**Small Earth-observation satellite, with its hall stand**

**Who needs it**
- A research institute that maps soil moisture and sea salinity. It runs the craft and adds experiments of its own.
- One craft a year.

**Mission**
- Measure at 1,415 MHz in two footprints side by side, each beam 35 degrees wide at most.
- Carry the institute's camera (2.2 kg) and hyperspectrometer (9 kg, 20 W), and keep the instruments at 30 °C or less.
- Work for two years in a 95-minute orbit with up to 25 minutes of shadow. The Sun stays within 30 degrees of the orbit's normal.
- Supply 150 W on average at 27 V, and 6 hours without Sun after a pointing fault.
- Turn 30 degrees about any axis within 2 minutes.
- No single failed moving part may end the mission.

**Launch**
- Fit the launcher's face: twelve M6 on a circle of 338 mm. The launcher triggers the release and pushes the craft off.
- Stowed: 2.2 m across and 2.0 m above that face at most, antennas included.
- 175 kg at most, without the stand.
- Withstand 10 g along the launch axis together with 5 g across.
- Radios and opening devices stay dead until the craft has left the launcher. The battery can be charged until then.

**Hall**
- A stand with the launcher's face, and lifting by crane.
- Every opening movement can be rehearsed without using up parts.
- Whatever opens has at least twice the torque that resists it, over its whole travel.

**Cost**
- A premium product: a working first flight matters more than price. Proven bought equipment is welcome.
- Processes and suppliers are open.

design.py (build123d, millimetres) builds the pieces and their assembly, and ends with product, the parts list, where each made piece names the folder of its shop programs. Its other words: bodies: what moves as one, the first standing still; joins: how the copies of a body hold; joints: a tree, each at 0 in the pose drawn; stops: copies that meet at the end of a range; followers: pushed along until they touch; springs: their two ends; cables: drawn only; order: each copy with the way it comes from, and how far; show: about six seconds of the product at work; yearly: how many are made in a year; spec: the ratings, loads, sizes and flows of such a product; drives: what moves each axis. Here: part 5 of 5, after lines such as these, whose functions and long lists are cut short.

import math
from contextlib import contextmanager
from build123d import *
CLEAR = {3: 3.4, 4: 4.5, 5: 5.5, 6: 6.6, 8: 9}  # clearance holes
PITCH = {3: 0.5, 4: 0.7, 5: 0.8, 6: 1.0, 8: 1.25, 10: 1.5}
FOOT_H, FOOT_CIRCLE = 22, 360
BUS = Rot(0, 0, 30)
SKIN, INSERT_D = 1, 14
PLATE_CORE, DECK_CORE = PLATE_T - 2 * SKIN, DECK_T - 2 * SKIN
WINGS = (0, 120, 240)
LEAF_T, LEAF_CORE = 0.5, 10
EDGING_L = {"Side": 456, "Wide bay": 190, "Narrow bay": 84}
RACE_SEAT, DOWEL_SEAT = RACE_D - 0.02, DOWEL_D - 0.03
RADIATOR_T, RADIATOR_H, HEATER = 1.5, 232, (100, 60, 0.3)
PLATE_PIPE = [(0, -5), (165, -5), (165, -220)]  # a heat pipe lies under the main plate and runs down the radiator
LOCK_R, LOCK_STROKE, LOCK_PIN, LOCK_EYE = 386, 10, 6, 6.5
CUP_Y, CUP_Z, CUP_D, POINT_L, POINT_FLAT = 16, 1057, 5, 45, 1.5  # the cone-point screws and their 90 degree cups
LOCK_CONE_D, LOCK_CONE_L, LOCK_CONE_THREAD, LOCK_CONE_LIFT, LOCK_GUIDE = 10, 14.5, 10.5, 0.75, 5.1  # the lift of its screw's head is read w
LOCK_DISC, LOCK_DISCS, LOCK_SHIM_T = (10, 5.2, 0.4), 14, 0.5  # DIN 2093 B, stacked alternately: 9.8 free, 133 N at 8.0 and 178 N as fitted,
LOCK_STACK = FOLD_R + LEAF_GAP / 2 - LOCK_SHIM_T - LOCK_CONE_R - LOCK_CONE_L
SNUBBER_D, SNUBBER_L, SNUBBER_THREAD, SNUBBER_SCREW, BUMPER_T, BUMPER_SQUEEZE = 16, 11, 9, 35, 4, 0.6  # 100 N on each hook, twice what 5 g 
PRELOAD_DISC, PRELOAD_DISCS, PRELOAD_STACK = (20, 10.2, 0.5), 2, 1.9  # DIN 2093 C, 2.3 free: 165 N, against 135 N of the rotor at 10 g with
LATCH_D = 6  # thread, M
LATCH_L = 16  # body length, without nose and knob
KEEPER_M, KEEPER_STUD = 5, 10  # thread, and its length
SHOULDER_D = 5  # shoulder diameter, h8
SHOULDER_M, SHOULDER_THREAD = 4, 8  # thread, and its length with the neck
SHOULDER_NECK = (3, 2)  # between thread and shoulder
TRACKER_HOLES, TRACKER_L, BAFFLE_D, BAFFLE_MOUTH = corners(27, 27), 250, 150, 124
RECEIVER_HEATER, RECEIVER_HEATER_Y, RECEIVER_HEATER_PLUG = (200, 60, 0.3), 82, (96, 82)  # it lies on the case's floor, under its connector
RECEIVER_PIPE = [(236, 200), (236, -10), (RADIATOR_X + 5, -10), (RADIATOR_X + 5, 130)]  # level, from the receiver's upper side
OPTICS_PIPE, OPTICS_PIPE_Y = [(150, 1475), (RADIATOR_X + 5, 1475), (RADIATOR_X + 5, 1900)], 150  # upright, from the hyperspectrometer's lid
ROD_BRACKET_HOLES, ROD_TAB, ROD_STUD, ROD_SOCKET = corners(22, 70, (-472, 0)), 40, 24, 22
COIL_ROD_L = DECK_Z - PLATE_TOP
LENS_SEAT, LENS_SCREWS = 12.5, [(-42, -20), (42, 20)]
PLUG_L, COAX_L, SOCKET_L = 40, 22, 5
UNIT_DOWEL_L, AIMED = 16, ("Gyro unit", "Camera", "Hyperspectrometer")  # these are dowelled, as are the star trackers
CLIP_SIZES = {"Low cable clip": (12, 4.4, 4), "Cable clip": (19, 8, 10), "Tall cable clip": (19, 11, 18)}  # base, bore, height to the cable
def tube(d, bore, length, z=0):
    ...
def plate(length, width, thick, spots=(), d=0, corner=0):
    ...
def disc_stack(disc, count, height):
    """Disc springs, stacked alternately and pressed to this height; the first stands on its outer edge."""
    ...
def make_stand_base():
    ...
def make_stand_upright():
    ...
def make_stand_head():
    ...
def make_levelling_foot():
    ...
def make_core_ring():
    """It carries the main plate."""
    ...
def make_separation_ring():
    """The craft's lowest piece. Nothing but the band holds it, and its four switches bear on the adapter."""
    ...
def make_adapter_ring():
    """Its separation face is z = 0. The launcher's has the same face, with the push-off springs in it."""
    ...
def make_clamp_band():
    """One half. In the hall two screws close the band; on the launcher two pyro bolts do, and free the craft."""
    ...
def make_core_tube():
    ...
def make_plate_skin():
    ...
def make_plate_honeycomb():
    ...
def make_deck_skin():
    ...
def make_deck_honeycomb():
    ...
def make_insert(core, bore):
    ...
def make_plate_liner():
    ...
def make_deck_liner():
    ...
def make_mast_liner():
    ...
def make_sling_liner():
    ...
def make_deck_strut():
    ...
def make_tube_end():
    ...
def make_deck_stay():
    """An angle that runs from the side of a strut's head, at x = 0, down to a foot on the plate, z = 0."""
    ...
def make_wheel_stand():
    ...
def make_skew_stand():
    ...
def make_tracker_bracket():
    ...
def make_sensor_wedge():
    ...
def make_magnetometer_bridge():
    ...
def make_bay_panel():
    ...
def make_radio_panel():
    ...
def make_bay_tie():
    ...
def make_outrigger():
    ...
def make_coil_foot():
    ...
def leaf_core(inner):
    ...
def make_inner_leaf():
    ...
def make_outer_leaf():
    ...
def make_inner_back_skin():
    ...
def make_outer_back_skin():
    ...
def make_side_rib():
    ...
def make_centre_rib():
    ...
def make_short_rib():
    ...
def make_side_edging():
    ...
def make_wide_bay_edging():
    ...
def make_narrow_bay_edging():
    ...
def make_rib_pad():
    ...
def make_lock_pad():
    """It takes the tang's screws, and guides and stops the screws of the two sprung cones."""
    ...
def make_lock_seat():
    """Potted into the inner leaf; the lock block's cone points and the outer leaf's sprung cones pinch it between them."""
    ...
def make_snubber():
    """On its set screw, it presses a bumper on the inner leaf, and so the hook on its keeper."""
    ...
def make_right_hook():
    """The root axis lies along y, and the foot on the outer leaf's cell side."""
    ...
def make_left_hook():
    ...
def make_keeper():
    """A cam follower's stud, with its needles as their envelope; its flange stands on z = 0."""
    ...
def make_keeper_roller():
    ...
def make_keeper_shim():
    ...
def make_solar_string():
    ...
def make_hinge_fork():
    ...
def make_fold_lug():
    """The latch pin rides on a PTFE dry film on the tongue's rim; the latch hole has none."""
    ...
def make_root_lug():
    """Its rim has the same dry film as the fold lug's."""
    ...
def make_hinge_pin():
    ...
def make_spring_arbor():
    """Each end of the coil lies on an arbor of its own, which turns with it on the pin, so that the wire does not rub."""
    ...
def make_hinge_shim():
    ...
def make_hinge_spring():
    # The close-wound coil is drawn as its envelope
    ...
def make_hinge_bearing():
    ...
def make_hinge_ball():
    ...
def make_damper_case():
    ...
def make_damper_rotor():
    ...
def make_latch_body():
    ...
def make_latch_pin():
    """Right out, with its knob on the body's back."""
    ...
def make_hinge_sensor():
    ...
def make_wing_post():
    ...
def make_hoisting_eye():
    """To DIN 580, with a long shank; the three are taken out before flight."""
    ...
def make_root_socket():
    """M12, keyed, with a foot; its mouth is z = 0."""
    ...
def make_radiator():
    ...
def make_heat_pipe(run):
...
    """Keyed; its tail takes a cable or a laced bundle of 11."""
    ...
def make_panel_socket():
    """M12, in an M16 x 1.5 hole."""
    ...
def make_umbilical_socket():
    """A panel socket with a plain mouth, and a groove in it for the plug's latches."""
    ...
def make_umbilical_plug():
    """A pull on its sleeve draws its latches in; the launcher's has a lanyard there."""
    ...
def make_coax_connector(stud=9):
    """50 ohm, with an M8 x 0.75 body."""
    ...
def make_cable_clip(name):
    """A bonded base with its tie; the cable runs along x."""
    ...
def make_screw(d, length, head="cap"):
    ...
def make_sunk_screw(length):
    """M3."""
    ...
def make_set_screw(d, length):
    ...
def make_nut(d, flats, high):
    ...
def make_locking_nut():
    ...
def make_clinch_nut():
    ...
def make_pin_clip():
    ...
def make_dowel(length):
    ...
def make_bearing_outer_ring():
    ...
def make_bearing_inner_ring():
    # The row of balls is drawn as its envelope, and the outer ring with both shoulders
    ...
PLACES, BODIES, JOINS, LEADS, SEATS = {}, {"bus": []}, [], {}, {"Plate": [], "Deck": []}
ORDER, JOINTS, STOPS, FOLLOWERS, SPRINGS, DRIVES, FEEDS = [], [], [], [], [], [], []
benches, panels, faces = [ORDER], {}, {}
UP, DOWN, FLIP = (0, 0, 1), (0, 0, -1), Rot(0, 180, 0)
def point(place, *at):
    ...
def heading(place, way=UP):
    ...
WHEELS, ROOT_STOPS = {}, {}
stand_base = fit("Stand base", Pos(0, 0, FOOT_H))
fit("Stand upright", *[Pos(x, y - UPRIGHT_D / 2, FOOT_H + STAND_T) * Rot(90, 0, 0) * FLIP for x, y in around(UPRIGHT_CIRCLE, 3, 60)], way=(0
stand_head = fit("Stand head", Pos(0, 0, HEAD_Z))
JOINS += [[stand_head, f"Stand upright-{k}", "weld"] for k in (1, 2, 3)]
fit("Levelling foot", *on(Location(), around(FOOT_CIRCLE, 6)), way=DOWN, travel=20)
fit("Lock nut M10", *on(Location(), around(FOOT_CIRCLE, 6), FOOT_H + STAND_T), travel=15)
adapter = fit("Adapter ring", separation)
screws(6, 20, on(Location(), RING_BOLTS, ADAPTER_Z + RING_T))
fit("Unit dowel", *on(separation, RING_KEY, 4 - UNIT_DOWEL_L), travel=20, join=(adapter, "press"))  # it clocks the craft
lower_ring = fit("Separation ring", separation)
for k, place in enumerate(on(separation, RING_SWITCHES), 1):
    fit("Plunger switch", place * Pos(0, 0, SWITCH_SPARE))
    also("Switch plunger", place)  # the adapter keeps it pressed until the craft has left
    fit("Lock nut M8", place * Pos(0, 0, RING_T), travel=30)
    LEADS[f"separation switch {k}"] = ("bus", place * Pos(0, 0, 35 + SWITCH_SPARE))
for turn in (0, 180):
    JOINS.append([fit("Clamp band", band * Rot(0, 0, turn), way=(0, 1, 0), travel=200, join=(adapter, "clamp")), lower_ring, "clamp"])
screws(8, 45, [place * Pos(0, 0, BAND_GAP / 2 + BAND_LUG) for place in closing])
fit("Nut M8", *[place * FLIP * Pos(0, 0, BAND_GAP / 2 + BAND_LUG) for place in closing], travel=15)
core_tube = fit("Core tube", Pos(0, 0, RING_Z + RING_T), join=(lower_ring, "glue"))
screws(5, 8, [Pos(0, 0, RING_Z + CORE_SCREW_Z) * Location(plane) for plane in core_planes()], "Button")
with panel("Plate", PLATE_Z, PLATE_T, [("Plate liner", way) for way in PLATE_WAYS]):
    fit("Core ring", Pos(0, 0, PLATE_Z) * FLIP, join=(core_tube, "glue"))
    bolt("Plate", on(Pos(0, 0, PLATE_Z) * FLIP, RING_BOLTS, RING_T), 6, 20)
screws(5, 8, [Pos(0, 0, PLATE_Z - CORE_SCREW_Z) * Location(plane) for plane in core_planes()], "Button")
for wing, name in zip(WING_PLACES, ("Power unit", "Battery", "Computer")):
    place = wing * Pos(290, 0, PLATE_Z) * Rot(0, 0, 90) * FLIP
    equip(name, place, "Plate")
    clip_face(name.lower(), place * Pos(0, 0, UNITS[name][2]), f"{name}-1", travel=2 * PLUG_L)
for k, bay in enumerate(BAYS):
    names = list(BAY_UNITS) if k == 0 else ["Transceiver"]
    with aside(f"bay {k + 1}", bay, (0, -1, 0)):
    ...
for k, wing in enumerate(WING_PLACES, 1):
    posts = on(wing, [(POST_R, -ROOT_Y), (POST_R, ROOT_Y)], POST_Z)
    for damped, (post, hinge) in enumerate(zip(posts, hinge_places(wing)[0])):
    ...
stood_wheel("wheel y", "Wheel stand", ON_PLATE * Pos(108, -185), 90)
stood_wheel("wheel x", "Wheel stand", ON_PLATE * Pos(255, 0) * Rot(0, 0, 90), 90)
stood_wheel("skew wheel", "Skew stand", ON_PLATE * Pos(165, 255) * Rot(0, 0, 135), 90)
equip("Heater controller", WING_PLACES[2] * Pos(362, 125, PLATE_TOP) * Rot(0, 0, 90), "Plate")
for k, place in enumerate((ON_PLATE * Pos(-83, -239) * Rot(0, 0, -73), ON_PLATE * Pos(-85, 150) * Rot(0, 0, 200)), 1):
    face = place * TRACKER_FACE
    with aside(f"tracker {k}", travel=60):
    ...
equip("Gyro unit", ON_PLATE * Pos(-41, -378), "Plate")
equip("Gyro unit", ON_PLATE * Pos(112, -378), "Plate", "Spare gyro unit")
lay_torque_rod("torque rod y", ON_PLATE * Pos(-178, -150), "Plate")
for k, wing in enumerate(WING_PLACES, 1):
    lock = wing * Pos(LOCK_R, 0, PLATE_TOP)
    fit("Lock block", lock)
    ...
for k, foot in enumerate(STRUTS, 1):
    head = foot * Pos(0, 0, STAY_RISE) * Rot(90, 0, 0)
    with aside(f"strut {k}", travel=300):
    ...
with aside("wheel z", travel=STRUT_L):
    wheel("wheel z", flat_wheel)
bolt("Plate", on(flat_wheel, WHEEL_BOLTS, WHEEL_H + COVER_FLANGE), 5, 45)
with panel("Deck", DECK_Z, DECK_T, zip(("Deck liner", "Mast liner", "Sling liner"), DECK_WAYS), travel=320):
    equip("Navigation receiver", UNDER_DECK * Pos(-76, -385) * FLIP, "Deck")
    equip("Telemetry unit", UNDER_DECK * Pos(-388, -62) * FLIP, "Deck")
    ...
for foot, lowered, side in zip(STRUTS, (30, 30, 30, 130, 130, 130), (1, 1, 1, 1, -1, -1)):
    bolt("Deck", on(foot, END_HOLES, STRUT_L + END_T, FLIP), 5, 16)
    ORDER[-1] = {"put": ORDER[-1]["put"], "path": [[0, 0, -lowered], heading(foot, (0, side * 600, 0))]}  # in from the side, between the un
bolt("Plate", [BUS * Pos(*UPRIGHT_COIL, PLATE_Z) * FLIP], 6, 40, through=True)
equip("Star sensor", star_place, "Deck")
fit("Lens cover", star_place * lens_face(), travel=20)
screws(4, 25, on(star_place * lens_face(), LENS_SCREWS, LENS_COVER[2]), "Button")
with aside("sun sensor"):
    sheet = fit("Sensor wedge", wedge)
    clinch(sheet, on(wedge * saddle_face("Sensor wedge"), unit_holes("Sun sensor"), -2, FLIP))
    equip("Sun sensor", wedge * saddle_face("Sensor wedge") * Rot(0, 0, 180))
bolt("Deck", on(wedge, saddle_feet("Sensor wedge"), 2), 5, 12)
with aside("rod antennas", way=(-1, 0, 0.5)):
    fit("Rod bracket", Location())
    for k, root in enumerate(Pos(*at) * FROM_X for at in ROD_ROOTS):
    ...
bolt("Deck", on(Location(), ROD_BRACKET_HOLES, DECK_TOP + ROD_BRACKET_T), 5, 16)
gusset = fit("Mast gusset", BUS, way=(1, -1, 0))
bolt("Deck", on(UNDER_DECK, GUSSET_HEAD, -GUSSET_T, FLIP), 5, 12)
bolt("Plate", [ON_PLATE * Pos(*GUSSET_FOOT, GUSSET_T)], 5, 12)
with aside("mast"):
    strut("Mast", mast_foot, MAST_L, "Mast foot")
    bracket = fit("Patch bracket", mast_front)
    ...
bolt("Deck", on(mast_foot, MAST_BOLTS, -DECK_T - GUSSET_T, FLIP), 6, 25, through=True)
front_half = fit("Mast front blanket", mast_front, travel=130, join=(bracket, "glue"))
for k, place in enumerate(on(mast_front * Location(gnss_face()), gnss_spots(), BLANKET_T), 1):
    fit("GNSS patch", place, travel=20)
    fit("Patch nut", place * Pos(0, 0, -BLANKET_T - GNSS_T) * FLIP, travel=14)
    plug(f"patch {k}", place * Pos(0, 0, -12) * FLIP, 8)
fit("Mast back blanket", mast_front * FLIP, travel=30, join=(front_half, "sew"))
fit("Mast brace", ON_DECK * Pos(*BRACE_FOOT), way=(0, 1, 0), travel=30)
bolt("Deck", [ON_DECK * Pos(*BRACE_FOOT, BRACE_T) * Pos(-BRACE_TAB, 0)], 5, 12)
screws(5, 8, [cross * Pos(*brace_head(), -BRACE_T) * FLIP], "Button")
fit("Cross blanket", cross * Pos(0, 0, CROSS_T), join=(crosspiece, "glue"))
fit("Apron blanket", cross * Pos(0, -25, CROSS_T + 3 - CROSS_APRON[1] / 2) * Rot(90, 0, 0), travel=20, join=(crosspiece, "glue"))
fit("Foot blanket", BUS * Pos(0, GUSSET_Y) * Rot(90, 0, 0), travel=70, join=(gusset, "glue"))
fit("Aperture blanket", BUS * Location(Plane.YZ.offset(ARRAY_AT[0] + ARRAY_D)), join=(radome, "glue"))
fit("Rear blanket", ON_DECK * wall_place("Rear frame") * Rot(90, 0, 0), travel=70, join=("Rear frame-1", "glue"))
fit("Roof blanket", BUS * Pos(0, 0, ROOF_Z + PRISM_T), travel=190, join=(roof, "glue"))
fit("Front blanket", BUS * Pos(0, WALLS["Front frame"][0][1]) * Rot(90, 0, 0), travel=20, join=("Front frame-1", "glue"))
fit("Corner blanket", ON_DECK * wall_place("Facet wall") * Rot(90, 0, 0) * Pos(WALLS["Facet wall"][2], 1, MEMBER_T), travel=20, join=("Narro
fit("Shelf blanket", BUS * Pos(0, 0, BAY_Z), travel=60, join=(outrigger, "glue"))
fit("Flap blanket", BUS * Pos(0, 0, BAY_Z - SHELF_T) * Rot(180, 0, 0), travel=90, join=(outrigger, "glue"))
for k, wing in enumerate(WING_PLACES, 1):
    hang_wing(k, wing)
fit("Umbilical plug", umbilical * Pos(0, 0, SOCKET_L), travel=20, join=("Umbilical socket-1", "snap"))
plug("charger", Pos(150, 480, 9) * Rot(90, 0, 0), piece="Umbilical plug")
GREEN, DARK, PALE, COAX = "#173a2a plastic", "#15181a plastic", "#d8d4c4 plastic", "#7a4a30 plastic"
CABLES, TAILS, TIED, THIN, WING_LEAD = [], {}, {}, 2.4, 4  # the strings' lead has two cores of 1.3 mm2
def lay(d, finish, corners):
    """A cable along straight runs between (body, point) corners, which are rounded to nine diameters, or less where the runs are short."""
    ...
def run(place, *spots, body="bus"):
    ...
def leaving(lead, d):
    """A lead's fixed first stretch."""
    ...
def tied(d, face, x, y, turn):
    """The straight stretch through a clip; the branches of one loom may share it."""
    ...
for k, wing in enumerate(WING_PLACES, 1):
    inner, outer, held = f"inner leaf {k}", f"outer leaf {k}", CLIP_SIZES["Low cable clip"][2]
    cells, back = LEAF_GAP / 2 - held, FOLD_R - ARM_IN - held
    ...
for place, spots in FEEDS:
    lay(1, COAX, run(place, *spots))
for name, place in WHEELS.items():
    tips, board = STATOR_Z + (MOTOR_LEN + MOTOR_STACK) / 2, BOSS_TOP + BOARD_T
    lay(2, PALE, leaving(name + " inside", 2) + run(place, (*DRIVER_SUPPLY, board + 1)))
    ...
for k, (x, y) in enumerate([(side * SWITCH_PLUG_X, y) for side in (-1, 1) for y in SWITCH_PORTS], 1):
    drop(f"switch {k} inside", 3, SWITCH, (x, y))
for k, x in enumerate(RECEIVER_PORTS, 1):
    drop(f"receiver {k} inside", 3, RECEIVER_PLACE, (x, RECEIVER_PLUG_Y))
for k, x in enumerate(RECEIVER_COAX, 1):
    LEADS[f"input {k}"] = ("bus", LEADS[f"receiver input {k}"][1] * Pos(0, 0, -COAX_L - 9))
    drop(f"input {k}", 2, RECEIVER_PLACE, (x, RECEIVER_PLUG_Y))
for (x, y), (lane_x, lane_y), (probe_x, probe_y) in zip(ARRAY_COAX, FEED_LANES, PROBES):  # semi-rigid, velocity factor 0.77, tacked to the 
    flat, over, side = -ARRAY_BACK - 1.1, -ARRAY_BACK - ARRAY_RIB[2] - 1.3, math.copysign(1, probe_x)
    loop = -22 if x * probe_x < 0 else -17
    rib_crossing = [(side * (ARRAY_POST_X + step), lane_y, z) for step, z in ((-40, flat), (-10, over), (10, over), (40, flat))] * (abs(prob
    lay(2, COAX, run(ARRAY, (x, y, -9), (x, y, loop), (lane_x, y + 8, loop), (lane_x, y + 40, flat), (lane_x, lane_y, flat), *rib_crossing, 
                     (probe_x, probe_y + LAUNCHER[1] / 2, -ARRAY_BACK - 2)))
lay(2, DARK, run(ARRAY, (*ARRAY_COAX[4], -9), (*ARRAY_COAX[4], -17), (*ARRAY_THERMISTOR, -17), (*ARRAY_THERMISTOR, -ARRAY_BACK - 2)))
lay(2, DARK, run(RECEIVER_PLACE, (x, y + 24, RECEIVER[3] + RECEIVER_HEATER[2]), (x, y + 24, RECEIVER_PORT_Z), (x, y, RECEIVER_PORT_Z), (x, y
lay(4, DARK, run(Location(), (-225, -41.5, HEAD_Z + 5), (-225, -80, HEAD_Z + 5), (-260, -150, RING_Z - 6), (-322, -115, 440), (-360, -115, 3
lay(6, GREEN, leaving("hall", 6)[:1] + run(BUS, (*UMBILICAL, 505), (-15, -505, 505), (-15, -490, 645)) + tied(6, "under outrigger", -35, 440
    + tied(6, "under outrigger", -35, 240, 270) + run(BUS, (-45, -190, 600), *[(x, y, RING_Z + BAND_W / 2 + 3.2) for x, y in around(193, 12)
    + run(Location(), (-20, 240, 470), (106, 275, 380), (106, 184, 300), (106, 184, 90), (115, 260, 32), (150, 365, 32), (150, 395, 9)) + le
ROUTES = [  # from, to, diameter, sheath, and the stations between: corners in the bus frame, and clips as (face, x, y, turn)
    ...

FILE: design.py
    ("Transceiver-2 1", "Computer-1 10", 5, DARK, [(414, 220, 774), ("bay 2", 320, 150, 15), (229, 359, 827), ("battery", 60, 0, 160), ("battery", -120, 60, 160),
        ("behind bay 3", 120, 180, 185)]),
    ("Transceiver-3 1", "Computer-1 11", 5, DARK, [(-390, 268, 767), ("bay 3", 310, 160, 10), (-425, 18, 833)]),
    ("torque rod x", "Computer-1 4", 4, DARK, [("on plate", -230, 70, 175), (-259, 71, 1044), ("behind bay 3", 80, 180, 250)]),
    ("torque rod y", "Computer-1 4", 4, DARK, [(-210, -45, 1079), (-262, 71, 1044), (-265, 70, 1026), ("under plate", -250, -50, 25), (-246, -25, 831)]),
    ("torque rod z", "Computer-1 4", 4, DARK, [(97, -278, 1057), (84, -264, 1028), ("under plate", 50, 250, 205), ("computer", -100, 60, 320), (-242, -110, 827)]),
    ("tracker 1", "Telemetry unit-1 4", 5, GREEN, [("under deck", -230, 180, 190)]),
    ("tracker 2", "Telemetry unit-1 4", 5, GREEN, [("under deck", -170, 50, 115), (-222, -164, 1282)]),
    ("Gyro unit-1 1", "Telemetry unit-1 5", 5, DARK, [(-78, -481, 1058), (-125, -398, 1064), ("on plate", -190, -280, 130), (-237, -239, 1057), ("on plate", -270, -220, 145)]),
    ("Spare gyro unit-1 1", "Telemetry unit-1 5", 5, GREEN, [(130, -485, 1129), (166, -416, 1146), ("under deck", 50, 350, 210), ("under deck", -180, 260, 200)]),
    ("Navigation receiver-1 1", "Telemetry unit-1 6", 5, DARK, [(-87, -352, 1170), ("under deck", -150, 300, 200), ("under deck", -240, 270, 200)]),
    ("Heater controller-1 1", "Telemetry unit-1 6", 4, GREEN, [("under deck", -200, 330, 245), ("under deck", -240, 270, 200)]),
    ("Heater controller-1 2", "Heater terminal-1 2", 4, GREEN, [(-176, -443, 1051), (-167, -469, 1024), ("bay 1", 50, 260, 290)]),
    ("heater 1", "Heater terminal-1 2", 3, DARK, [("power unit", 110, -60, 35), ("behind bay 1", 160, 200, 355), (-150, -362, 851)]),
    ("heater 2", "Heater terminal-1 2", 3, DARK, [("battery", -150, 10, 145), ("behind bay 3", 160, 190, 180), ("computer", 90, 0, 185), ("computer", -70, 0, 180)]),
    ("heater 3", "Heater terminal-1 2", 3, DARK, [("computer", -70, 0, 180)]),
    ("Sun sensor-1 1", "Computer-1 5", 3, DARK, [(-57, -282, 636), ("behind bay 1", 330, 30, 35), ("radiator 3", -70, -100, 20)]),
    ("Sun sensor-2 1", "Computer-1 5", 3, DARK, [(186, 160, 632), (158, 160, 668), ("tie 2", 20, -190, 50), (47, 161, 674), (-27, 168, 675), ("tie 3", -20, -190, 330)]),
    ("Sun sensor-3 1", "Computer-1 5", 3, DARK, [(-260, 104, 635), ("behind bay 3", 50, 50, 115)]),
    ("Magnetometer-1 1", "Telemetry unit-1 3", 4, GREEN, [("on roof", -40, -10, 145), ("under roof", -140, 10, 150), ("side wall", 30, 430, 260), ("facet wall", 200, 190, 260),
        (-164, -130, 1338), ("under deck", -180, 150, 150), ("under deck", -280, 180, 170)]),
    ("receiver 1", "Data unit-1 3", 5, GREEN, [("on deck", 230, 140, 265), ("on deck", 200, -20, 200), ("on deck", 20, -70, 195), (-122, -110, 1355), (-164, -104, 1326),
        ("under deck", -200, 80, 220), ("under deck", -320, -30, 220)]),
    ("receiver 2", "Data unit-1 3", 5, GREEN, [("on deck", 130, -40, 200), ("on deck", -100, -120, 185), (-164, -105, 1327), ("under deck", -200, 80, 220),
        ("under deck", -320, -30, 220)]),
    ("Camera-1 1", "Data unit-1 4", 5, GREEN, [("on deck", -120, -170, 130), (-144, -136, 1349), (-141, -119, 1328), ("under deck", -220, 30, 220),
        ("under deck", -270, -50, 210), ("under deck", -490, -80, 275), (-503, 273, 1230)]),
    ("Hyperspectrometer-1 1", "Data unit-1 4", 5, GREEN, [("on deck", -160, -50, 275), (-157, -110, 1353), (-177, -110, 1299), ("under deck", -260, 0, 225),
        ("under deck", -390, -80, 200), ("under deck", -480, -110, 220), (-494, 174, 1277), (-506, 266, 1239)]),
    ("test socket", "Data unit-1 4", 4, GREEN, [("side wall", 20, 240, 255), ("facet wall", 200, 100, 250), (-171, -119, 1350), (-156, -108, 1301),
        ("under deck", -220, 30, 220), ("under deck", -370, -60, 155), ("under deck", -490, -80, 275), (-500, 271, 1223)]),
    ("low cone", "Transceiver-1 3", 3, COAX, [(-25, -495, 694), (70, -480, 715)]),
    ("mast cone 1", "Transceiver-1 4", 3, COAX, [("on plate", 150, -290, 150), (78, -267, 1050), ("behind bay 1", 70, 260, 200), (182, -344, 910),
        ("radiator 1", 210, -20, 300), (197, -393, 832), (108, -447, 765)]),
    ("mast cone 2", "Transceiver-2 3", 3, COAX, [("on plate", 260, -300, 80), (294, -149, 1055), ("on plate", 320, -90, 65), ("on plate", 430, 100, 60), (455, 147, 1036),
        ("bay 2", 130, 220, 300), (361, 265, 780)]),
    ("rod 1", "Transceiver-3 3", 4, DARK, [(-490, 165, 1251), ("on plate", -450, 90, 205), (-503, 79, 1019), ("bay 3", 320, 290, 245), (-428, 154, 791)]),
    ("rod 2", "Transceiver-3 4", 4, DARK, [(-373, 351, 1214), ("on plate", -330, 300, 245), (-370, 283, 1037), (-371, 261, 1006), ("bay 3", 200, 290, 305), (-429, 149, 807)]),
    ("rod 3", "Transceiver-2 4", 4, DARK, [("on deck", -290, 290, 35), (-214, 316, 1324), ("under deck", -70, -240, 30), ("on plate", 10, 200, 340), (146, 153, 1050),
        ("under plate", 170, -180, 305), ("bay 2", 270, 190, 275), (340, 312, 776)]),
    ("patch 1", "Navigation receiver-1 2", 3, COAX, [("under deck", 270, 390, 170)]),
    ("patch 2", "Navigation receiver-1 3", 3, COAX, [("under deck", 260, 350, 180)]),
    ("receiver input 1", "array feed 1", 4, PALE, [(229, 152, 1583)]),
    ("receiver input 2", "array feed 2", 4, PALE, [(233, 118, 1588)]),
    ("receiver input 3", "array feed 3", 4, PALE, [(238, 110, 1613)]),
    ("receiver input 4", "array feed 4", 4, PALE, [(230, 93, 1612)]),
    ("receiver input 5", "array feed 5", 4, DARK, [(223, 76, 1608)]),
]
for start, end, d, finish, stations in ROUTES:
    between = [corner for station in stations for corner in (tied(d, *station) if station[0] in faces else run(BUS, station))]
    lay(d, finish, leaving(start, d) + between + leaving(end, d)[::-1])


def made(material, finish):
    return {"material": material, "finish": finish}


def thread(d, start, end, male=False, pitch=None):
    return {"male": male, "d": d, "pitch": pitch or PITCH[d], "from": list(start), "to": list(end)}


def bought(name, material, finish, grams, *threads):
    return {"bought": name, "material": material, "finish": finish, "grams": grams, **({"threads": list(threads)} if threads else {})}


def socket_thread(port, d=12):
    return thread(d, point(port, 0, 0, 0), point(port, 0, 0, -12), pitch=0.75 if d == 8 else 1)


def unit(name, sold_as, finish, grams, *threads):
    return bought(sold_as, "aluminium", finish, grams, *threads, *(socket_thread(*port) for port in unit_ports(name)))


def insert(thick, kind, *d):
    return bought(f"potted honeycomb insert {INSERT_D} x {thick}, {kind}", "aluminium", "aluminium", round(thick * 0.3), *(thread(size, (0, 0, 0), (0, 0, thick)) for size in d))


def pipe(run):
    length = round(sum(map(math.dist, run, run[1:])), -1)
    return bought(f"ammonia heat pipe 10 x 10 x {length:.0f}, 60 W", "aluminium", BRIGHT, round(0.2 * length))


SHEET, BAR, TUBING, STEEL, LAMINATE = "aluminium 5052-H32", "aluminium 6061-T6", "aluminium 6063-T6", "mild steel S235", "phenolic laminate"

BRIGHT, GOLD, BLACK, WHITE, LEAF_GREY, CHROMATE = "aluminium", "gold", "#1b1b1d paint", "#e6e6e2 paint", "#9a9c92 paint", "#c4a860 paint"
DRY_FILM, TINNED = "#4c4e50 plastic", "tin-plated brass"
MOTOR = "frameless torque motor 40 x 8, bore 17, 0.1 N m, Hall sensors"
PULLER = "pin puller, shape-memory linear actuator 28 V 2 A, pin 6 with bonded MoS2 film, stroke 10, 450 N"
KEEPER = "miniature cam follower, roller 10 x 6 on needles, stud M5 x 10, stainless, vacuum grease"
LATCH = "index plunger M6 x 16, taper pin 3, travel 3.5, pull knob with rest position, light spring load, 2 to 6 N"
BEARING = "precision angular-contact ball bearing 8 x 22 x 7, 25 degrees, class P4, vacuum grease"
SPHERICAL = "spherical plain bearing 8 x 19 x 12, stainless, PTFE lined"
LIMIT_SWITCH = "plunger limit switch M8 x 0.75, two changeover poles, stroke 1.5, 27 V 1 A"
DAMPER = "rotary vane damper 32 x 22, bore 8, 3 N m s"
CONTACTS = "keyed, 60 V 20 A on 13 contacts of 5 A, four to a pole"
SCREW_STANDARDS = {"Cap": "ISO4762", "Button": "ISO7380", "Sunk": "ISO10642"}
PIECES = {
    "Stand base": made(STEEL, "#2a2c2a paint"),
    "Stand upright": made(STEEL, "#2a2c2a paint"),
    "Stand head": made(STEEL, "#8e9088 paint"),
    "Core ring": made(BAR, BRIGHT),
    "Separation ring": made(BAR, BRIGHT),
    "Adapter ring": made(BAR, BRIGHT),
    "Core tube": made(SHEET, BRIGHT),
    "Plate skin": made(BAR, "#c4c6ba paint"),
    "Deck skin": made(BAR, "#b0ac90 paint"),
    "Deck strut": made(TUBING, BRIGHT),
    "Tube end": made(BAR, BRIGHT),
    "Deck stay": made(SHEET, BLACK),
    "Wing post": made(BAR, BRIGHT),
    "Radiator": made(BAR, WHITE),
    "Bay panel": made(SHEET, BLACK),
    "Radio panel": made(SHEET, BLACK),
    "Outrigger": made(SHEET, CHROMATE),
    "Bay tie": made(SHEET, BLACK),
    **{f"{name} liner": made(LAMINATE, "#9a7444 plastic") for name in ("Plate", "Deck", "Mast")},
    "Switch case": made(BAR, "#c09a48 paint"),
    "Switch lid": made(BAR, "#c09a48 paint"),
    "Lacing bar": made(BAR, BRIGHT),
    "Switch board": made("FR4", "green plastic"),
    "Inner leaf": made(SHEET, LEAF_GREY),
    "Outer leaf": made(SHEET, LEAF_GREY),
    "Inner back skin": made(SHEET, LEAF_GREY),
    "Outer back skin": made(SHEET, LEAF_GREY),
    "Side rib": made(SHEET, "#b4b5b2 paint"),
    "Centre rib": made(SHEET, "#b4b5b2 paint"),
    "Short rib": made(SHEET, "#b4b5b2 paint"),
    "Rib pad": made(BAR, BRIGHT),
    "Lock pad": made(BAR, BRIGHT),
    "Lock seat": made(BAR, BRIGHT),
    "Snubber": made(BAR, BRIGHT),
    "Hinge fork": made(BAR, BRIGHT),
    "Fold lug": made(BAR, BRIGHT),
    "Root lug": made(BAR, BRIGHT),
    "Hinge pin": made("stainless steel 303", "stainless steel"),
    "Spring arbor": made("acetal (POM)", "white plastic"),
    "Hinge spring": made("stainless spring steel 301", "stainless steel"),
    "Lock tang": made("stainless steel 304", DRY_FILM),
    "Right hook": made("stainless steel 304", "stainless steel"),
    "Left hook": made("stainless steel 304", "stainless steel"),
    "Lock block": made(BAR, BRIGHT),
    "Wheel base": made(BAR, "#4a4a56 paint"),
    "Wheel cover": made(BAR, "#4a4a56 paint"),
    "Wheel shaft": made("stainless steel 303", "stainless steel"),
    "Flywheel": made("brass C360", "brass"),
    "Driver board": made("FR4", "green plastic"),
    "Wheel stand": made(SHEET, BLACK),
    "Skew stand": made(SHEET, BLACK),
    "Tracker bracket": made(BAR, BLACK),
    "Tracker cap": made("acetal (POM)", "#98989a plastic"),
    "Coil foot": made(SHEET, BRIGHT),
    "Sensor wedge": made(SHEET, WHITE),
    "Lens cover": made("acetal (POM)", "#8c2028 plastic"),
    "Array back": made(BAR, CHROMATE),
    "Long rim": made(BAR, CHROMATE),
    "Short rim": made(BAR, CHROMATE),
    "Array boss": made(BAR, BRIGHT),
    "Array spacer": made("foam", "white foam"),
    "Patch column": made("copper", "copper"),
    "Radome": made(LAMINATE, "#c89c58 plastic"),
    "Array post": made(BAR, BRIGHT),
    "Receiver case": made(BAR, CHROMATE),
    "Receiver lid": made(BAR, CHROMATE),
    "Receiver board": made("FR4", "green plastic"),
    "Front frame": made(SHEET, BRIGHT),
    "Rear frame": made(SHEET, BRIGHT),
    "Frame rib": made(SHEET, BRIGHT),
    "Side wall": made(SHEET, "#94804e paint"),
    "Facet wall": made(SHEET, "#d8c498 paint"),
    "Wide side member": made(LAMINATE, "#b47c40 plastic"),
    "Narrow side member": made(LAMINATE, "#9a7444 plastic"),
    "Payload radiator": made(BAR, WHITE),
    "Roof": made(BAR, CHROMATE),
    "Magnetometer bridge": made(SHEET, BRIGHT),
    "Mast": made(TUBING, CHROMATE),
    "Mast foot": made(BAR, BRIGHT),
    "Mast brace": made(SHEET, "#d4b020 paint"),
    "Mast gusset": made(SHEET, CHROMATE),
    "Crosspiece": made(BAR, BRIGHT),
    "Patch bracket": made(SHEET, BRIGHT),
    "Cone base": made(BAR, BRIGHT),
    "Cone": made("resin", "#e4d2b8 plastic"),
    "Cone spiral": made("resin", "#c47a34 paint"),
    "Cone feed": made("brass C260", "brass"),
    "Rod bracket": made(SHEET, WHITE),
    "Rod stem": made(LAMINATE, "#e8e4d4 plastic"),
    "Rod collar": made(BAR, BLACK),
    "Long rod": made(TUBING, BLACK),
    "Short rod": made(TUBING, BLACK),
    "Whip sleeve": made(LAMINATE, "#e0cc90 plastic"),
    "Whip": made(TUBING, BLACK),
    "Rod tip": made(BAR, BLACK),
    "Whip tip": made(BAR, BLACK),
    **{f"{name} blanket": made("fabric", GOLD) for name in ("Front", "Rear", "Roof", "Corner", "Aperture", "Mast front", "Mast back", "Cross", "Foot", "Shelf", "Flap", "Apron")},
    "Sling liner": made(LAMINATE, "#9a7444 plastic"),
    **{f"{name} edging": made(SHEET, "#b4b5b2 paint") for name in EDGING_L},
    "Lock cone": made("stainless steel 303", "stainless steel"),
    "Array rib": made(BAR, BRIGHT),
    "Radiator bush": made(LAMINATE, "#9a7444 plastic"),
    "Rod ferrule": made("brass C360", TINNED),
    "Whip ferrule": made("brass C360", TINNED),
}
for name, piece in PIECES.items():
    piece["folder"] = name.lower().replace(" ", "_")
PIECES |= {
    "Plate honeycomb": bought("aluminium honeycomb core 26 thick, 72 kg/m3, perforated, cut to outline", "aluminium", "#c4c6ba paint", 1200),
    "Deck honeycomb": bought("aluminium honeycomb core 14 thick, 72 kg/m3, perforated, cut to outline", "aluminium", "#b0ac90 paint", 800),
    **{f"{side} leaf core": bought("aluminium honeycomb core 10 thick, 50 kg/m3, perforated, cut to outline", "aluminium", BRIGHT, 220) for side in ("Inner", "Outer")},
    "Plate insert M5": insert(PLATE_CORE, "M5 through", 5),
    "Plate insert M6": insert(PLATE_CORE, "M6 through", 6),
    "Plate sleeve": insert(PLATE_CORE, "plain bore 6.6"),
    "Eye sleeve": insert(PLATE_CORE, "plain bore 9"),
    "Plate dowel insert": insert(PLATE_CORE, "bore 4, to be reamed"),
    "Deck insert M5": insert(DECK_CORE, "M5 through", 5),
    "Deck sleeve": insert(DECK_CORE, "plain bore 6.6"),
    "Deck dowel insert": insert(DECK_CORE, "bore 4, to be reamed"),
    "Leaf insert": insert(LEAF_CORE, "M4 through", 4),
    "Leaf sleeve": insert(LEAF_CORE, "plain bore 4.5"),
    "Wide leaf sleeve": insert(LEAF_CORE, "plain bore 6.6"),
    "Guide sleeve": insert(LEAF_CORE, "plain bore 5.1"),
    "Heat pipe": pipe(PLATE_PIPE),
    "Receiver heat pipe": pipe(RECEIVER_PIPE),
    "Optics heat pipe": pipe(OPTICS_PIPE),
    "Foil heater": bought("polyimide foil heater 100 x 60, 27 V 30 W, with thermostat and thermal fuse", "polyimide and etched foil", "#b8742c plastic", 6),
    "Receiver heater": bought("polyimide foil heater 200 x 60, 27 V 55 W, with thermostat and thermal fuse", "polyimide and etched foil", "#b8742c plastic", 11),
    "Probe launcher": bought("right-angle coaxial probe launcher 50 ohm, two-hole flange, for semi-rigid cable, pin 1.3 x 13.5 with a contact collar of 8", "brass", "gold", 9),
    "Array thermistor": bought("NTC thermistor 10 k, on a tab 8 x 6", "epoxy", "black plastic", 0.2),
    "Screen can": bought("board screening can 36.8 x 33.7 x 5", "tin-plated steel", "tin-plated steel", 2.5),
    "Clamp band": bought("half of a V clamp band 380, 15 degree flanks, 12 kN", "aluminium shoes on a stainless strap", BRIGHT, 380),
    "Hoisting eye": bought("eye bolt DIN 580 M8, shank 40, 140 kg", "steel C15E", "zinc steel", 65, thread(8, (0, 0, -40), (0, 0, 0), True)),
    "Battery": unit("Battery", "lithium-ion battery 8S 28.8 V 40 Ah, with fuse, protection, thermistors and heater", "#3a3c40 paint", 13500),
    "Power unit": unit("Power unit", "solar array regulator and power distribution unit 27 V 700 W, with fuses, umbilical charge input and separation inhibit", "#3a3c40 paint", 7000),
    "Computer": unit("Computer", "redundant on-board computer 27 V 20 W, with CAN bus and torque rod drivers", "#3a3c40 paint", 6500),
    "Transceiver": unit("Transceiver", "S-band and UHF transceiver 27 V 15 W", "#26282a paint", 1000),
    "Heater terminal": unit("Heater terminal", "heater switching box 27 V 5 A, three fused outputs", "#b4b4a4 paint", 250),
    "Arming box": unit("Arming box", "battery isolating switch 27 V 40 A", "#d0d0dc paint", 150),
    "Gyro unit": unit("Gyro unit", "three-axis fibre-optic gyro 27 V 6 W", "#c08840 paint", 1500),
    "Spare gyro unit": unit("Gyro unit", "three-axis fibre-optic gyro 27 V 6 W, cold spare", "#bca474 paint", 1500),
    "Heater controller": unit("Heater controller", "thermal control unit 27 V 2 W", "#4c4a48 paint", 400),
    "Navigation receiver": unit("Navigation receiver", "GLONASS and GPS receiver 27 V 5 W", "#a4a4a2 paint", 1500),
    "Telemetry unit": unit("Telemetry unit", "telemetry unit 27 V 8 W", "#2c3230 paint", 2600),
    "Data unit": unit("Data unit", "payload data unit 27 V 25 W, 5 GB", "#909096 paint", 6500),
    "Star sensor": unit("Star sensor", "twin star sensor test unit 27 V 4 W", "#808286 paint", 1200, *(thread(4, point(lens_face(), *spot, 0), point(lens_face(), *spot, -12)) for spot in LENS_SCREWS)),
    "Camera": unit("Camera", "four-band camera 27 V 8 W", BLACK, 2200),
    "Hyperspectrometer": unit("Hyperspectrometer", "150-channel hyperspectrometer 27 V 20 W", BLACK, 9000),
    "Magnetometer": unit("Magnetometer", "three-axis fluxgate magnetometer 27 V 1 W", CHROMATE, 150),
    "Sun sensor": unit("Sun sensor", "two-axis sun sensor 5 V 0.2 W", WHITE, 70),
    "Star tracker": bought("star tracker with baffle 27 V 5 W", "aluminium", "#141414 paint", 1900, socket_thread(tracker_port()), *(thread(4, (x, y, 0), (x, y, 12)) for x, y in TRACKER_HOLES)),
    "Torque rod": bought("magnetic torque rod 15 A m2, 27 V 1 W", "copper", GOLD, 700, thread(6, (0, 0, 0), (0, 0, 16)), thread(6, (0, 0, COIL_ROD_L), (0, 0, COIL_ROD_L - 16))),
    "GNSS patch": bought("GLONASS and GPS patch antenna, stud M12 x 1", "aluminium", "#d8c484 plastic", 110, thread(12, (0, 0, 0), (0, 0, -12), True, 1), thread(8, (0, 0, -12), (0, 0, 0), pitch=0.75)),
    "Solar string": bought("string of 18 triple-junction GaAs solar cells 80 x 25 with cover glass and blocking diode, on insulating polyimide film, 43 V 0.31 A", "glass", "#141a38 plastic", 45),
    "Motor stator": bought(MOTOR, "laminated silicon steel", "steel", 29.5),
    "Motor windings": bought(MOTOR, "copper, potted", "copper", 30),
    "Motor leads": bought(MOTOR, "copper wire in ptfe, glass-epoxy board", "green", 1.5),
    "Motor rotor": bought(MOTOR, "steel ring with neodymium magnets", "nickel", 22.4),
    "Bearing outer ring": bought(BEARING, "stainless steel", "stainless steel", 7),
    "Bearing inner ring": bought(BEARING, "stainless steel", "stainless steel", 5),
    "Preload spring": {**bought("2 disc springs DIN 2093 C, 20 x 10.2 x 0.5, stacked alternately, 2.3 free", "spring steel 51CrV4", "steel", 1.8), "flexible": True},
    "Lock spring": {**bought("14 disc springs DIN 2093 B, 10 x 5.2 x 0.4, stacked alternately, 9.8 free", "spring steel 51CrV4", "steel", 2.5), "flexible": True},
    "Lock shim": bought("shim ring 5 x 10 x 0.5, steel, DIN 988", "steel strip, cold rolled", "steel", 0.23),
    "Lock cone screw": bought("shoulder screw 5 x 25, M4, 12.9", "alloy steel 12.9", "blackened steel", 6.5, thread(SHOULDER_M, (0, 0, -SHOULDER_NECK[1]), (0, 0, -SHOULDER_THREAD), True)),
    "Hinge bearing": bought(SPHERICAL, "stainless steel", "stainless steel", 9),
    "Hinge ball": bought(SPHERICAL, "stainless steel", "stainless steel", 10),
    "Damper case": bought(DAMPER, "aluminium", BRIGHT, 35),
    "Damper rotor": bought(DAMPER, "stainless steel", "stainless steel", 20),
    "Latch body": bought(LATCH, "stainless steel", "stainless steel", 2.7, thread(LATCH_D, (0, 0, -LATCH_L), (0, 0, 0), True)),
    "Latch pin": bought(LATCH, "hardened steel", "hardened steel", 3.5),
    "Hinge sensor": bought("inductive proximity sensor M6 x 20, 0.8 mm on all metals, PNP, 27 V 10 mA", "stainless steel", "stainless steel", 4, thread(6, (0, 0, -17), (0, 0, 0), True)),
    "Puller body": bought(PULLER, "stainless steel", "#c8c0a0 paint", 220, thread(16, (0, 0, -13), (0, 0, 0), True, 1.5)),
    "Puller pin": bought(PULLER, "stainless steel", "stainless steel", 9),
    "Plunger switch": bought(LIMIT_SWITCH, "stainless steel", "stainless steel", 8, thread(8, (0, 0, 1), (0, 0, 30), True, 0.75)),
    "Switch plunger": bought(LIMIT_SWITCH, "stainless steel", "stainless steel", 1),
    "Crush sleeve": bought("spacer sleeve 8 x 5.3 x 28", "aluminium", BRIGHT, 2),
    "Cable plug": bought(f"miniature circular plug, thread M12, {CONTACTS}, for cable to 11", "brass", "nickel", 24, thread(12, (0, 0, -8), (0, 0, 0), True, 1)),
    "Battery plug": bought("circular power plug M17, keyed, 60 V 40 A on four contacts of 20 A, two to a pole", "brass", "nickel", 50, thread(17, (0, 0, -8), (0, 0, 0), True, 1)),
    "Root socket": bought(f"miniature circular cable socket with foot, thread M12, {CONTACTS}", "brass", "nickel", 30, thread(12, (0, 0, 0), (0, 0, -10), pitch=1)),
    "Panel socket": bought(f"miniature circular panel socket, thread M12, front mount, {CONTACTS}", "brass", "nickel", 18, thread(16, (0, 0, -9), (0, 0, 0), True, 1.5), thread(12, (0, 0, SOCKET_L), (0, 0, SOCKET_L - 10), pitch=1)),
    "Umbilical socket": bought(f"push-pull umbilical panel socket, lanyard release, {CONTACTS}", "brass", "nickel", 18, thread(16, (0, 0, -9), (0, 0, 0), True, 1.5)),
    "Umbilical plug": bought(f"push-pull umbilical plug, lanyard release, {CONTACTS}", "brass", "nickel", 28),
    "Coax connector": bought("coaxial connector 50 ohm, M8 x 0.75", "brass", "nickel", 9, thread(8, (0, 0, -9), (0, 0, 0), True, 0.75)),
    "Rod connector": bought("coaxial bulkhead connector 50 ohm, M8 x 0.75 x 24", "brass", "nickel", 14, thread(8, (0, 0, -ROD_STUD), (0, 0, 0), True, 0.75)),
    **{name: bought(f"bonded cable tie base {base} x {base} with its tie, {height} to the cable", "nylon", "black plastic", round(base / 16, 1)) for name, (base, _, height) in CLIP_SIZES.items()},
    "Bumper": bought("self-adhesive silicone bumper 16 x 4, 50 Shore A", "silicone", "grey rubber", 1),
    "Cone point": bought("set screw ISO 4027 M6 x 45, cone point, A4", "stainless steel", "stainless steel", 9, thread(6, (0, 0, 2.5), (0, 0, POINT_L), True)),
    "Cap ring": {"bought": "ORING 120x2"},
    "Keeper": bought(KEEPER, "hardened stainless steel", "stainless steel", 3, thread(KEEPER_M, (0, 0, 0), (0, 0, -KEEPER_STUD), True)),
    "Keeper roller": bought(KEEPER, "hardened stainless steel", "stainless steel", 2.3),
    "Keeper shim": bought("spacer ring 5 x 9 x 2.5, stainless", "stainless steel", "stainless steel", 0.9),
    "Hinge shim": bought("shim ring 8 x 14 x 1, steel, DIN 988", "steel strip, cold rolled", "steel", 0.814),
    "Levelling foot": bought("levelling foot, fixed base M10 x 12, base 40, 150 kg", "steel", "zinc steel", 90, thread(10, (0, 0, FOOT_H), (0, 0, FOOT_H + 12), True)),
    "Spring dowel": {"bought": "ISO2338 4x20"},
    "Pin clip": {"bought": "DIN6799 6"},
    "Unit dowel": {"bought": "ISO2338 4x16"},
    "Set screw": {"bought": "ISO4026 M4x8"},
    "Snubber screw": {"bought": "ISO4026 M6x35"},
    "Nut M8": {"bought": "ISO4032 M8"},
    "Nut M5": {"bought": "ISO7040 M5"},
    "Lock nut M6": {"bought": "ISO4035 M6"},
    "Lock nut M8": {"bought": "ISO4035 M8x0.75"},
    "Lock nut M10": {"bought": "ISO4035 M10"},
    "Patch nut": {"bought": "ISO4035 M12x1"},
    "Socket nut": bought("lock nut M16 x 1.5, 19 across flats", "brass", "nickel", 3, thread(16, (0, 0, 0), (0, 0, 3), pitch=1.5)),
    "Clinch nut": {"bought": "CLINCH M5"},
    **{name: {"bought": f"{SCREW_STANDARDS[name.split()[0]]} {name.split()[-1]}"} for name in PLACES if " screw M" in name},
}


def copies(name, piece):
    return [place * piece for place in PLACES[name]]


if __name__ == "__main__":
    assembly = Compound(children=[
        *copies("Stand base", make_stand_base()),  # Stand base
        *copies("Stand upright", make_stand_upright()),  # Stand upright
        *copies("Stand head", make_stand_head()),  # Stand head
        *copies("Core ring", make_core_ring()),  # Core ring
        *copies("Separation ring", make_separation_ring()),  # Separation ring
        *copies("Adapter ring", make_adapter_ring()),  # Adapter ring
        *copies("Core tube", make_core_tube()),  # Core tube
        *copies("Plate skin", make_plate_skin()),  # Plate skin
        *copies("Deck skin", make_deck_skin()),  # Deck skin
        *copies("Deck strut", make_deck_strut()),  # Deck strut
        *copies("Tube end", make_tube_end()),  # Tube end
        *copies("Deck stay", make_deck_stay()),  # Deck stay
        *copies("Wing post", make_wing_post()),  # Wing post
        *copies("Radiator", make_radiator()),  # Radiator
        *copies("Bay panel", make_bay_panel()),  # Bay panel
        *copies("Radio panel", make_radio_panel()),  # Radio panel
        *copies("Outrigger", make_outrigger()),  # Outrigger
        *copies("Bay tie", make_bay_tie()),  # Bay tie
        *copies("Plate liner", make_plate_liner()),  # Plate liner
        *copies("Deck liner", make_deck_liner()),  # Deck liner
        *copies("Mast liner", make_mast_liner()),  # Mast liner
        *copies("Switch case", make_switch_case()),  # Switch case
        *copies("Switch lid", make_switch_lid()),  # Switch lid
        *copies("Lacing bar", make_lacing_bar()),  # Lacing bar
        *copies("Switch board", make_switch_board()),  # Switch board
        *copies("Inner leaf", make_inner_leaf()),  # Inner leaf
        *copies("Outer leaf", make_outer_leaf()),  # Outer leaf
        *copies("Inner back skin", make_inner_back_skin()),  # Inner back skin
        *copies("Outer back skin", make_outer_back_skin()),  # Outer back skin
        *copies("Side rib", make_side_rib()),  # Side rib
        *copies("Centre rib", make_centre_rib()),  # Centre rib
        *copies("Short rib", make_short_rib()),  # Short rib
        *copies("Rib pad", make_rib_pad()),  # Rib pad
        *copies("Lock pad", make_lock_pad()),  # Lock pad
        *copies("Lock seat", make_lock_seat()),  # Lock seat
        *copies("Snubber", make_snubber()),  # Snubber
        *copies("Hinge fork", make_hinge_fork()),  # Hinge fork
        *copies("Fold lug", make_fold_lug()),  # Fold lug
        *copies("Root lug", make_root_lug()),  # Root lug
        *copies("Hinge pin", make_hinge_pin()),  # Hinge pin
        *copies("Spring arbor", make_spring_arbor()),  # Spring arbor
        *copies("Hinge spring", make_hinge_spring()),  # Hinge spring
        *copies("Lock tang", make_lock_tang()),  # Lock tang
        *copies("Right hook", make_right_hook()),  # Right hook
        *copies("Left hook", make_left_hook()),  # Left hook
        *copies("Lock block", make_lock_block()),  # Lock block
        *copies("Wheel base", make_wheel_base()),  # Wheel base
        *copies("Wheel cover", make_wheel_cover()),  # Wheel cover
        *copies("Wheel shaft", make_wheel_shaft()),  # Wheel shaft
        *copies("Flywheel", make_flywheel()),  # Flywheel
        *copies("Driver board", make_driver_board()),  # Driver board
        *copies("Wheel stand", make_wheel_stand()),  # Wheel stand
        *copies("Skew stand", make_skew_stand()),  # Skew stand
        *copies("Tracker bracket", make_tracker_bracket()),  # Tracker bracket
        *copies("Tracker cap", make_tracker_cap()),  # Tracker cap
        *copies("Coil foot", make_coil_foot()),  # Coil foot
        *copies("Sensor wedge", make_sensor_wedge()),  # Sensor wedge
        *copies("Lens cover", make_lens_cover()),  # Lens cover
        *copies("Array back", make_array_back()),  # Array back
        *copies("Long rim", make_long_rim()),  # Long rim
        *copies("Short rim", make_short_rim()),  # Short rim
        *copies("Array boss", make_array_boss()),  # Array boss
        *copies("Array spacer", make_array_spacer()),  # Array spacer
        *copies("Patch column", make_patch_column()),  # Patch column
        *copies("Radome", make_radome()),  # Radome
        *copies("Array post", make_array_post()),  # Array post
        *copies("Receiver case", make_receiver_case()),  # Receiver case
        *copies("Receiver lid", make_receiver_lid()),  # Receiver lid
        *copies("Receiver board", make_receiver_board()),  # Receiver board
        *copies("Front frame", make_front_frame()),  # Front frame
        *copies("Rear frame", make_rear_frame()),  # Rear frame
        *copies("Frame rib", make_frame_rib()),  # Frame rib
        *copies("Side wall", make_side_wall()),  # Side wall
        *copies("Facet wall", make_facet_wall()),  # Facet wall
        *copies("Wide side member", make_wide_side_member()),  # Wide side member
        *copies("Narrow side member", make_narrow_side_member()),  # Narrow side member
        *copies("Payload radiator", make_payload_radiator()),  # Payload radiator
        *copies("Roof", make_roof()),  # Roof
        *copies("Magnetometer bridge", make_magnetometer_bridge()),  # Magnetometer bridge
        *copies("Mast", make_mast()),  # Mast
        *copies("Mast foot", make_mast_foot()),  # Mast foot
        *copies("Mast brace", make_mast_brace()),  # Mast brace
        *copies("Mast gusset", make_mast_gusset()),  # Mast gusset
        *copies("Crosspiece", make_crosspiece()),  # Crosspiece
        *copies("Patch bracket", make_patch_bracket()),  # Patch bracket
        *copies("Cone base", make_cone_base()),  # Cone base
        *copies("Cone", make_cone()),  # Cone
        *copies("Cone spiral", make_cone_spiral()),  # Cone spiral
        *copies("Cone feed", make_cone_feed()),  # Cone feed
        *copies("Rod bracket", make_rod_bracket()),  # Rod bracket
        *copies("Rod stem", make_rod_stem()),  # Rod stem
        *copies("Rod collar", make_rod_collar()),  # Rod collar
        *copies("Long rod", make_long_rod()),  # Long rod
        *copies("Short rod", make_short_rod()),  # Short rod
        *copies("Whip sleeve", make_whip_sleeve()),  # Whip sleeve
        *copies("Whip", make_whip()),  # Whip
        *copies("Rod tip", make_rod_tip()),  # Rod tip
        *copies("Whip tip", make_whip_tip()),  # Whip tip
        *copies("Front blanket", make_front_blanket()),  # Front blanket
        *copies("Rear blanket", make_rear_blanket()),  # Rear blanket
        *copies("Roof blanket", make_roof_blanket()),  # Roof blanket
        *copies("Corner blanket", make_corner_blanket()),  # Corner blanket

        *copies("Aperture blanket", make_aperture_blanket()),  # Aperture blanket
        *copies("Mast front blanket", make_mast_front_blanket()),  # Mast front blanket
        *copies("Mast back blanket", make_mast_back_blanket()),  # Mast back blanket
        *copies("Cross blanket", make_cross_blanket()),  # Cross blanket
        *copies("Foot blanket", make_foot_blanket()),  # Foot blanket
        *copies("Shelf blanket", make_shelf_blanket()),  # Shelf blanket
        *copies("Flap blanket", make_flap_blanket()),  # Flap blanket
        *copies("Apron blanket", make_apron_blanket()),  # Apron blanket
        *copies("Sling liner", make_sling_liner()),  # Sling liner
        *copies("Side edging", make_side_edging()),  # Side edging
        *copies("Wide bay edging", make_wide_bay_edging()),  # Wide bay edging
        *copies("Narrow bay edging", make_narrow_bay_edging()),  # Narrow bay edging
        *copies("Lock cone", make_lock_cone()),  # Lock cone
        *copies("Array rib", make_array_rib()),  # Array rib
        *copies("Radiator bush", make_radiator_bush()),  # Radiator bush
        *copies("Rod ferrule", make_rod_ferrule()),  # Rod ferrule
        *copies("Whip ferrule", make_whip_ferrule()),  # Whip ferrule
        *copies("Plate honeycomb", make_plate_honeycomb()),  # Plate honeycomb
        *copies("Deck honeycomb", make_deck_honeycomb()),  # Deck honeycomb
        *copies("Inner leaf core", leaf_core(inner=True)),  # Inner leaf core
        *copies("Outer leaf core", leaf_core(inner=False)),  # Outer leaf core
        *copies("Plate insert M5", make_insert(PLATE_CORE, 5)),  # Plate insert M5
        *copies("Plate insert M6", make_insert(PLATE_CORE, 6)),  # Plate insert M6
        *copies("Plate sleeve", make_insert(PLATE_CORE, CLEAR[6])),  # Plate sleeve
        *copies("Eye sleeve", make_insert(PLATE_CORE, CLEAR[8])),  # Eye sleeve
        *copies("Plate dowel insert", make_insert(PLATE_CORE, DOWEL_SEAT)),  # Plate dowel insert
        *copies("Deck insert M5", make_insert(DECK_CORE, 5)),  # Deck insert M5
        *copies("Deck sleeve", make_insert(DECK_CORE, CLEAR[6])),  # Deck sleeve
        *copies("Deck dowel insert", make_insert(DECK_CORE, DOWEL_SEAT)),  # Deck dowel insert
        *copies("Leaf insert", make_insert(LEAF_CORE, 4)),  # Leaf insert
        *copies("Leaf sleeve", make_insert(LEAF_CORE, CLEAR[4])),  # Leaf sleeve
        *copies("Wide leaf sleeve", make_insert(LEAF_CORE, CLEAR[6])),  # Wide leaf sleeve
        *copies("Guide sleeve", make_insert(LEAF_CORE, LOCK_GUIDE)),  # Guide sleeve
        *copies("Heat pipe", make_heat_pipe(PLATE_PIPE)),  # Heat pipe
        *copies("Receiver heat pipe", make_heat_pipe(RECEIVER_PIPE)),  # Receiver heat pipe
        *copies("Optics heat pipe", make_heat_pipe(OPTICS_PIPE)),  # Optics heat pipe
        *copies("Foil heater", plate(*HEATER, corner=3)),  # Foil heater
        *copies("Receiver heater", plate(*RECEIVER_HEATER, corner=3)),  # Receiver heater
        *copies("Probe launcher", make_probe_launcher()),  # Probe launcher
        *copies("Array thermistor", plate(6, 8, 2, corner=1)),  # Array thermistor
        *copies("Screen can", make_screen_can()),  # Screen can
        *copies("Clamp band", make_clamp_band()),  # Clamp band
        *copies("Hoisting eye", make_hoisting_eye()),  # Hoisting eye
        *copies("Battery", make_unit("Battery")),  # Battery
        *copies("Power unit", make_unit("Power unit")),  # Power unit
        *copies("Computer", make_unit("Computer")),  # Computer
        *copies("Transceiver", make_unit("Transceiver")),  # Transceiver
        *copies("Heater terminal", make_unit("Heater terminal")),  # Heater terminal
        *copies("Arming box", make_unit("Arming box")),  # Arming box
        *copies("Gyro unit", make_unit("Gyro unit")),  # Gyro unit
        *copies("Spare gyro unit", make_unit("Gyro unit")),  # Spare gyro unit
        *copies("Heater controller", make_unit("Heater controller")),  # Heater controller
        *copies("Navigation receiver", make_unit("Navigation receiver")),  # Navigation receiver
        *copies("Telemetry unit", make_unit("Telemetry unit")),  # Telemetry unit
        *copies("Data unit", make_unit("Data unit")),  # Data unit
        *copies("Star sensor", make_unit("Star sensor")),  # Star sensor
        *copies("Camera", make_unit("Camera")),  # Camera
        *copies("Hyperspectrometer", make_unit("Hyperspectrometer")),  # Hyperspectrometer
        *copies("Magnetometer", make_unit("Magnetometer")),  # Magnetometer
        *copies("Sun sensor", make_unit("Sun sensor")),  # Sun sensor
        *copies("Star tracker", make_star_tracker()),  # Star tracker
        *copies("Torque rod", make_torque_rod()),  # Torque rod
        *copies("GNSS patch", make_gnss_patch()),  # GNSS patch
        *copies("Solar string", make_solar_string()),  # Solar string
        *copies("Motor stator", make_motor_stator()),  # Motor stator
        *copies("Motor windings", make_motor_windings()),  # Motor windings
        *copies("Motor leads", make_motor_leads()),  # Motor leads
        *copies("Motor rotor", make_motor_rotor()),  # Motor rotor
        *copies("Bearing outer ring", make_bearing_outer_ring()),  # Bearing outer ring
        *copies("Bearing inner ring", make_bearing_inner_ring()),  # Bearing inner ring
        *copies("Preload spring", disc_stack(PRELOAD_DISC, PRELOAD_DISCS, PRELOAD_STACK)),  # Preload spring
        *copies("Lock spring", disc_stack(LOCK_DISC, LOCK_DISCS, LOCK_STACK)),  # Lock spring
        *copies("Lock shim", tube(LOCK_DISC[0], SHOULDER_D + 0.06, LOCK_SHIM_T)),  # Lock shim
        *copies("Lock cone screw", make_lock_cone_screw()),  # Lock cone screw
        *copies("Hinge bearing", make_hinge_bearing()),  # Hinge bearing
        *copies("Hinge ball", make_hinge_ball()),  # Hinge ball
        *copies("Damper case", make_damper_case()),  # Damper case
        *copies("Damper rotor", make_damper_rotor()),  # Damper rotor
        *copies("Latch body", make_latch_body()),  # Latch body
        *copies("Latch pin", make_latch_pin()),  # Latch pin
        *copies("Hinge sensor", make_hinge_sensor()),  # Hinge sensor
        *copies("Puller body", make_puller_body()),  # Puller body
        *copies("Puller pin", make_puller_pin()),  # Puller pin
        *copies("Plunger switch", make_plunger_switch()),  # Plunger switch
        *copies("Switch plunger", make_switch_plunger()),  # Switch plunger
        *copies("Crush sleeve", make_crush_sleeve()),  # Crush sleeve
        *copies("Cable plug", make_cable_plug()),  # Cable plug
        *copies("Battery plug", make_cable_plug(17)),  # Battery plug
        *copies("Root socket", make_root_socket()),  # Root socket
        *copies("Panel socket", make_panel_socket()),  # Panel socket
        *copies("Umbilical socket", make_umbilical_socket()),  # Umbilical socket
        *copies("Umbilical plug", make_umbilical_plug()),  # Umbilical plug
        *copies("Coax connector", make_coax_connector()),  # Coax connector
        *copies("Rod connector", make_coax_connector(ROD_STUD)),  # Rod connector
        *copies("Low cable clip", make_cable_clip("Low cable clip")),  # Low cable clip
        *copies("Cable clip", make_cable_clip("Cable clip")),  # Cable clip
        *copies("Tall cable clip", make_cable_clip("Tall cable clip")),  # Tall cable clip
        *copies("Bumper", tube(SNUBBER_D, 0, BUMPER_T)),  # Bumper
        *copies("Cone point", make_cone_point()),  # Cone point
        *copies("Cap ring", make_cap_ring()),  # Cap ring
        *copies("Keeper", make_keeper()),  # Keeper
        *copies("Keeper roller", make_keeper_roller()),  # Keeper roller
        *copies("Keeper shim", make_keeper_shim()),  # Keeper shim
        *copies("Hinge shim", make_hinge_shim()),  # Hinge shim
        *copies("Levelling foot", make_levelling_foot()),  # Levelling foot
        *copies("Spring dowel", make_dowel(20)),  # Spring dowel
        *copies("Unit dowel", make_dowel(UNIT_DOWEL_L)),  # Unit dowel
        *copies("Pin clip", make_pin_clip()),  # Pin clip
        *copies("Set screw", make_set_screw(4, 8)),  # Set screw
        *copies("Snubber screw", make_set_screw(6, SNUBBER_SCREW)),  # Snubber screw
        *copies("Nut M8", make_nut(8, 13, 6.8)),  # Nut M8
        *copies("Nut M5", make_locking_nut()),  # Nut M5
        *copies("Lock nut M6", make_nut(6, 10, 3)),  # Lock nut M6
        *copies("Lock nut M8", make_nut(8, 13, 4)),  # Lock nut M8
        *copies("Lock nut M10", make_nut(10, 16, 5)),  # Lock nut M10
        *copies("Patch nut", make_nut(12, 18, 6)),  # Patch nut
        *copies("Socket nut", make_nut(16, 19, 3)),  # Socket nut
        *copies("Clinch nut", make_clinch_nut()),  # Clinch nut
        *copies("Cap screw M6x20", make_screw(6, 20)),  # Cap screw M6x20
        *copies("Button screw M5x8", make_screw(5, 8, "button")),  # Button screw M5x8
        *copies("Cap screw M5x16", make_screw(5, 16)),  # Cap screw M5x16
        *copies("Cap screw M5x10", make_screw(5, 10)),  # Cap screw M5x10
        *copies("Button screw M4x10", make_screw(4, 10, "button")),  # Button screw M4x10
        *copies("Button screw M3x8", make_screw(3, 8, "button")),  # Button screw M3x8
        *copies("Cap screw M5x12", make_screw(5, 12)),  # Cap screw M5x12
        *copies("Cap screw M5x14", make_screw(5, 14)),  # Cap screw M5x14
        *copies("Cap screw M6x40", make_screw(6, 40)),  # Cap screw M6x40
        *copies("Button screw M3x6", make_screw(3, 6, "button")),  # Button screw M3x6
        *copies("Cap screw M3x12", make_screw(3, 12)),  # Cap screw M3x12
        *copies("Cap screw M5x45", make_screw(5, 45)),  # Cap screw M5x45
        *copies("Cap screw M6x12", make_screw(6, 12)),  # Cap screw M6x12
        *copies("Cap screw M6x30", make_screw(6, 30)),  # Cap screw M6x30
        *copies("Cap screw M5x35", make_screw(5, 35)),  # Cap screw M5x35
        *copies("Cap screw M6x25", make_screw(6, 25)),  # Cap screw M6x25
        *copies("Button screw M4x16", make_screw(4, 16, "button")),  # Button screw M4x16
        *copies("Button screw M3x20", make_screw(3, 20, "button")),  # Button screw M3x20
        *copies("Cap screw M5x20", make_screw(5, 20)),  # Cap screw M5x20
        *copies("Sunk screw M3x8", make_sunk_screw(8)),  # Sunk screw M3x8
        *copies("Button screw M5x6", make_screw(5, 6, "button")),  # Button screw M5x6
        *copies("Button screw M4x25", make_screw(4, 25, "button")),  # Button screw M4x25
        *copies("Cap screw M5x40", make_screw(5, 40)),  # Cap screw M5x40
        *copies("Button screw M4x12", make_screw(4, 12, "button")),  # Button screw M4x12
        *copies("Cap screw M8x45", make_screw(8, 45)),  # Cap screw M8x45
        *copies("Button screw M4x20", make_screw(4, 20, "button")),  # Button screw M4x20
    ])

WING_NUMBERS = range(1, len(WINGS) + 1)
product = {
    "name": "Small satellite on its hall stand",
    "yearly": 1,
    "pieces": PIECES,
    "bodies": BODIES,
    "joins": JOINS,
    "joints": JOINTS,
    "stops": STOPS,
    "followers": FOLLOWERS,
    "springs": SPRINGS,
    "drives": DRIVES,
    "cables": CABLES,
    "order": ORDER,
    # The springs open the wings only without weight, in about 4 and 9 seconds; in the hall each leaf hangs from an offloading rig
    "show": [
        {"move": {f"release {k}": LOCK_STROKE for k in WING_NUMBERS}, "seconds": 0.5},
        {"move": {f"root {k}": 90 for k in WING_NUMBERS}, "seconds": 2},
        {"move": {f"fold {k}": 180 for k in WING_NUMBERS}, "seconds": 2.5},
        {"move": {name: 1440 for name in WHEELS}, "seconds": 1.5, "steady": True},
    ],
    "spec": {
        "grams": 157000 + 21000,
        "volts": 27,
        "watts": 150,
        "hot": {name: 40 for name in ("Foil heater-1", "Foil heater-2", "Foil heater-3", "Receiver heater-1")},  # their films, when the thermostats open
        "loads": [  # launch: 10 g on the deck's 55 kg, and 5 g on the mast's head and on a stowed wing
            {"on": "Deck skin-2", "newtons": 5400, "way": list(DOWN)},
            {"on": "Crosspiece-1", "newtons": 85, "way": heading(BUS, (0, 1, 0))},
            {"on": "Outer leaf-1", "newtons": 300, "way": [1, 0, 0]},
        ],
    },
}
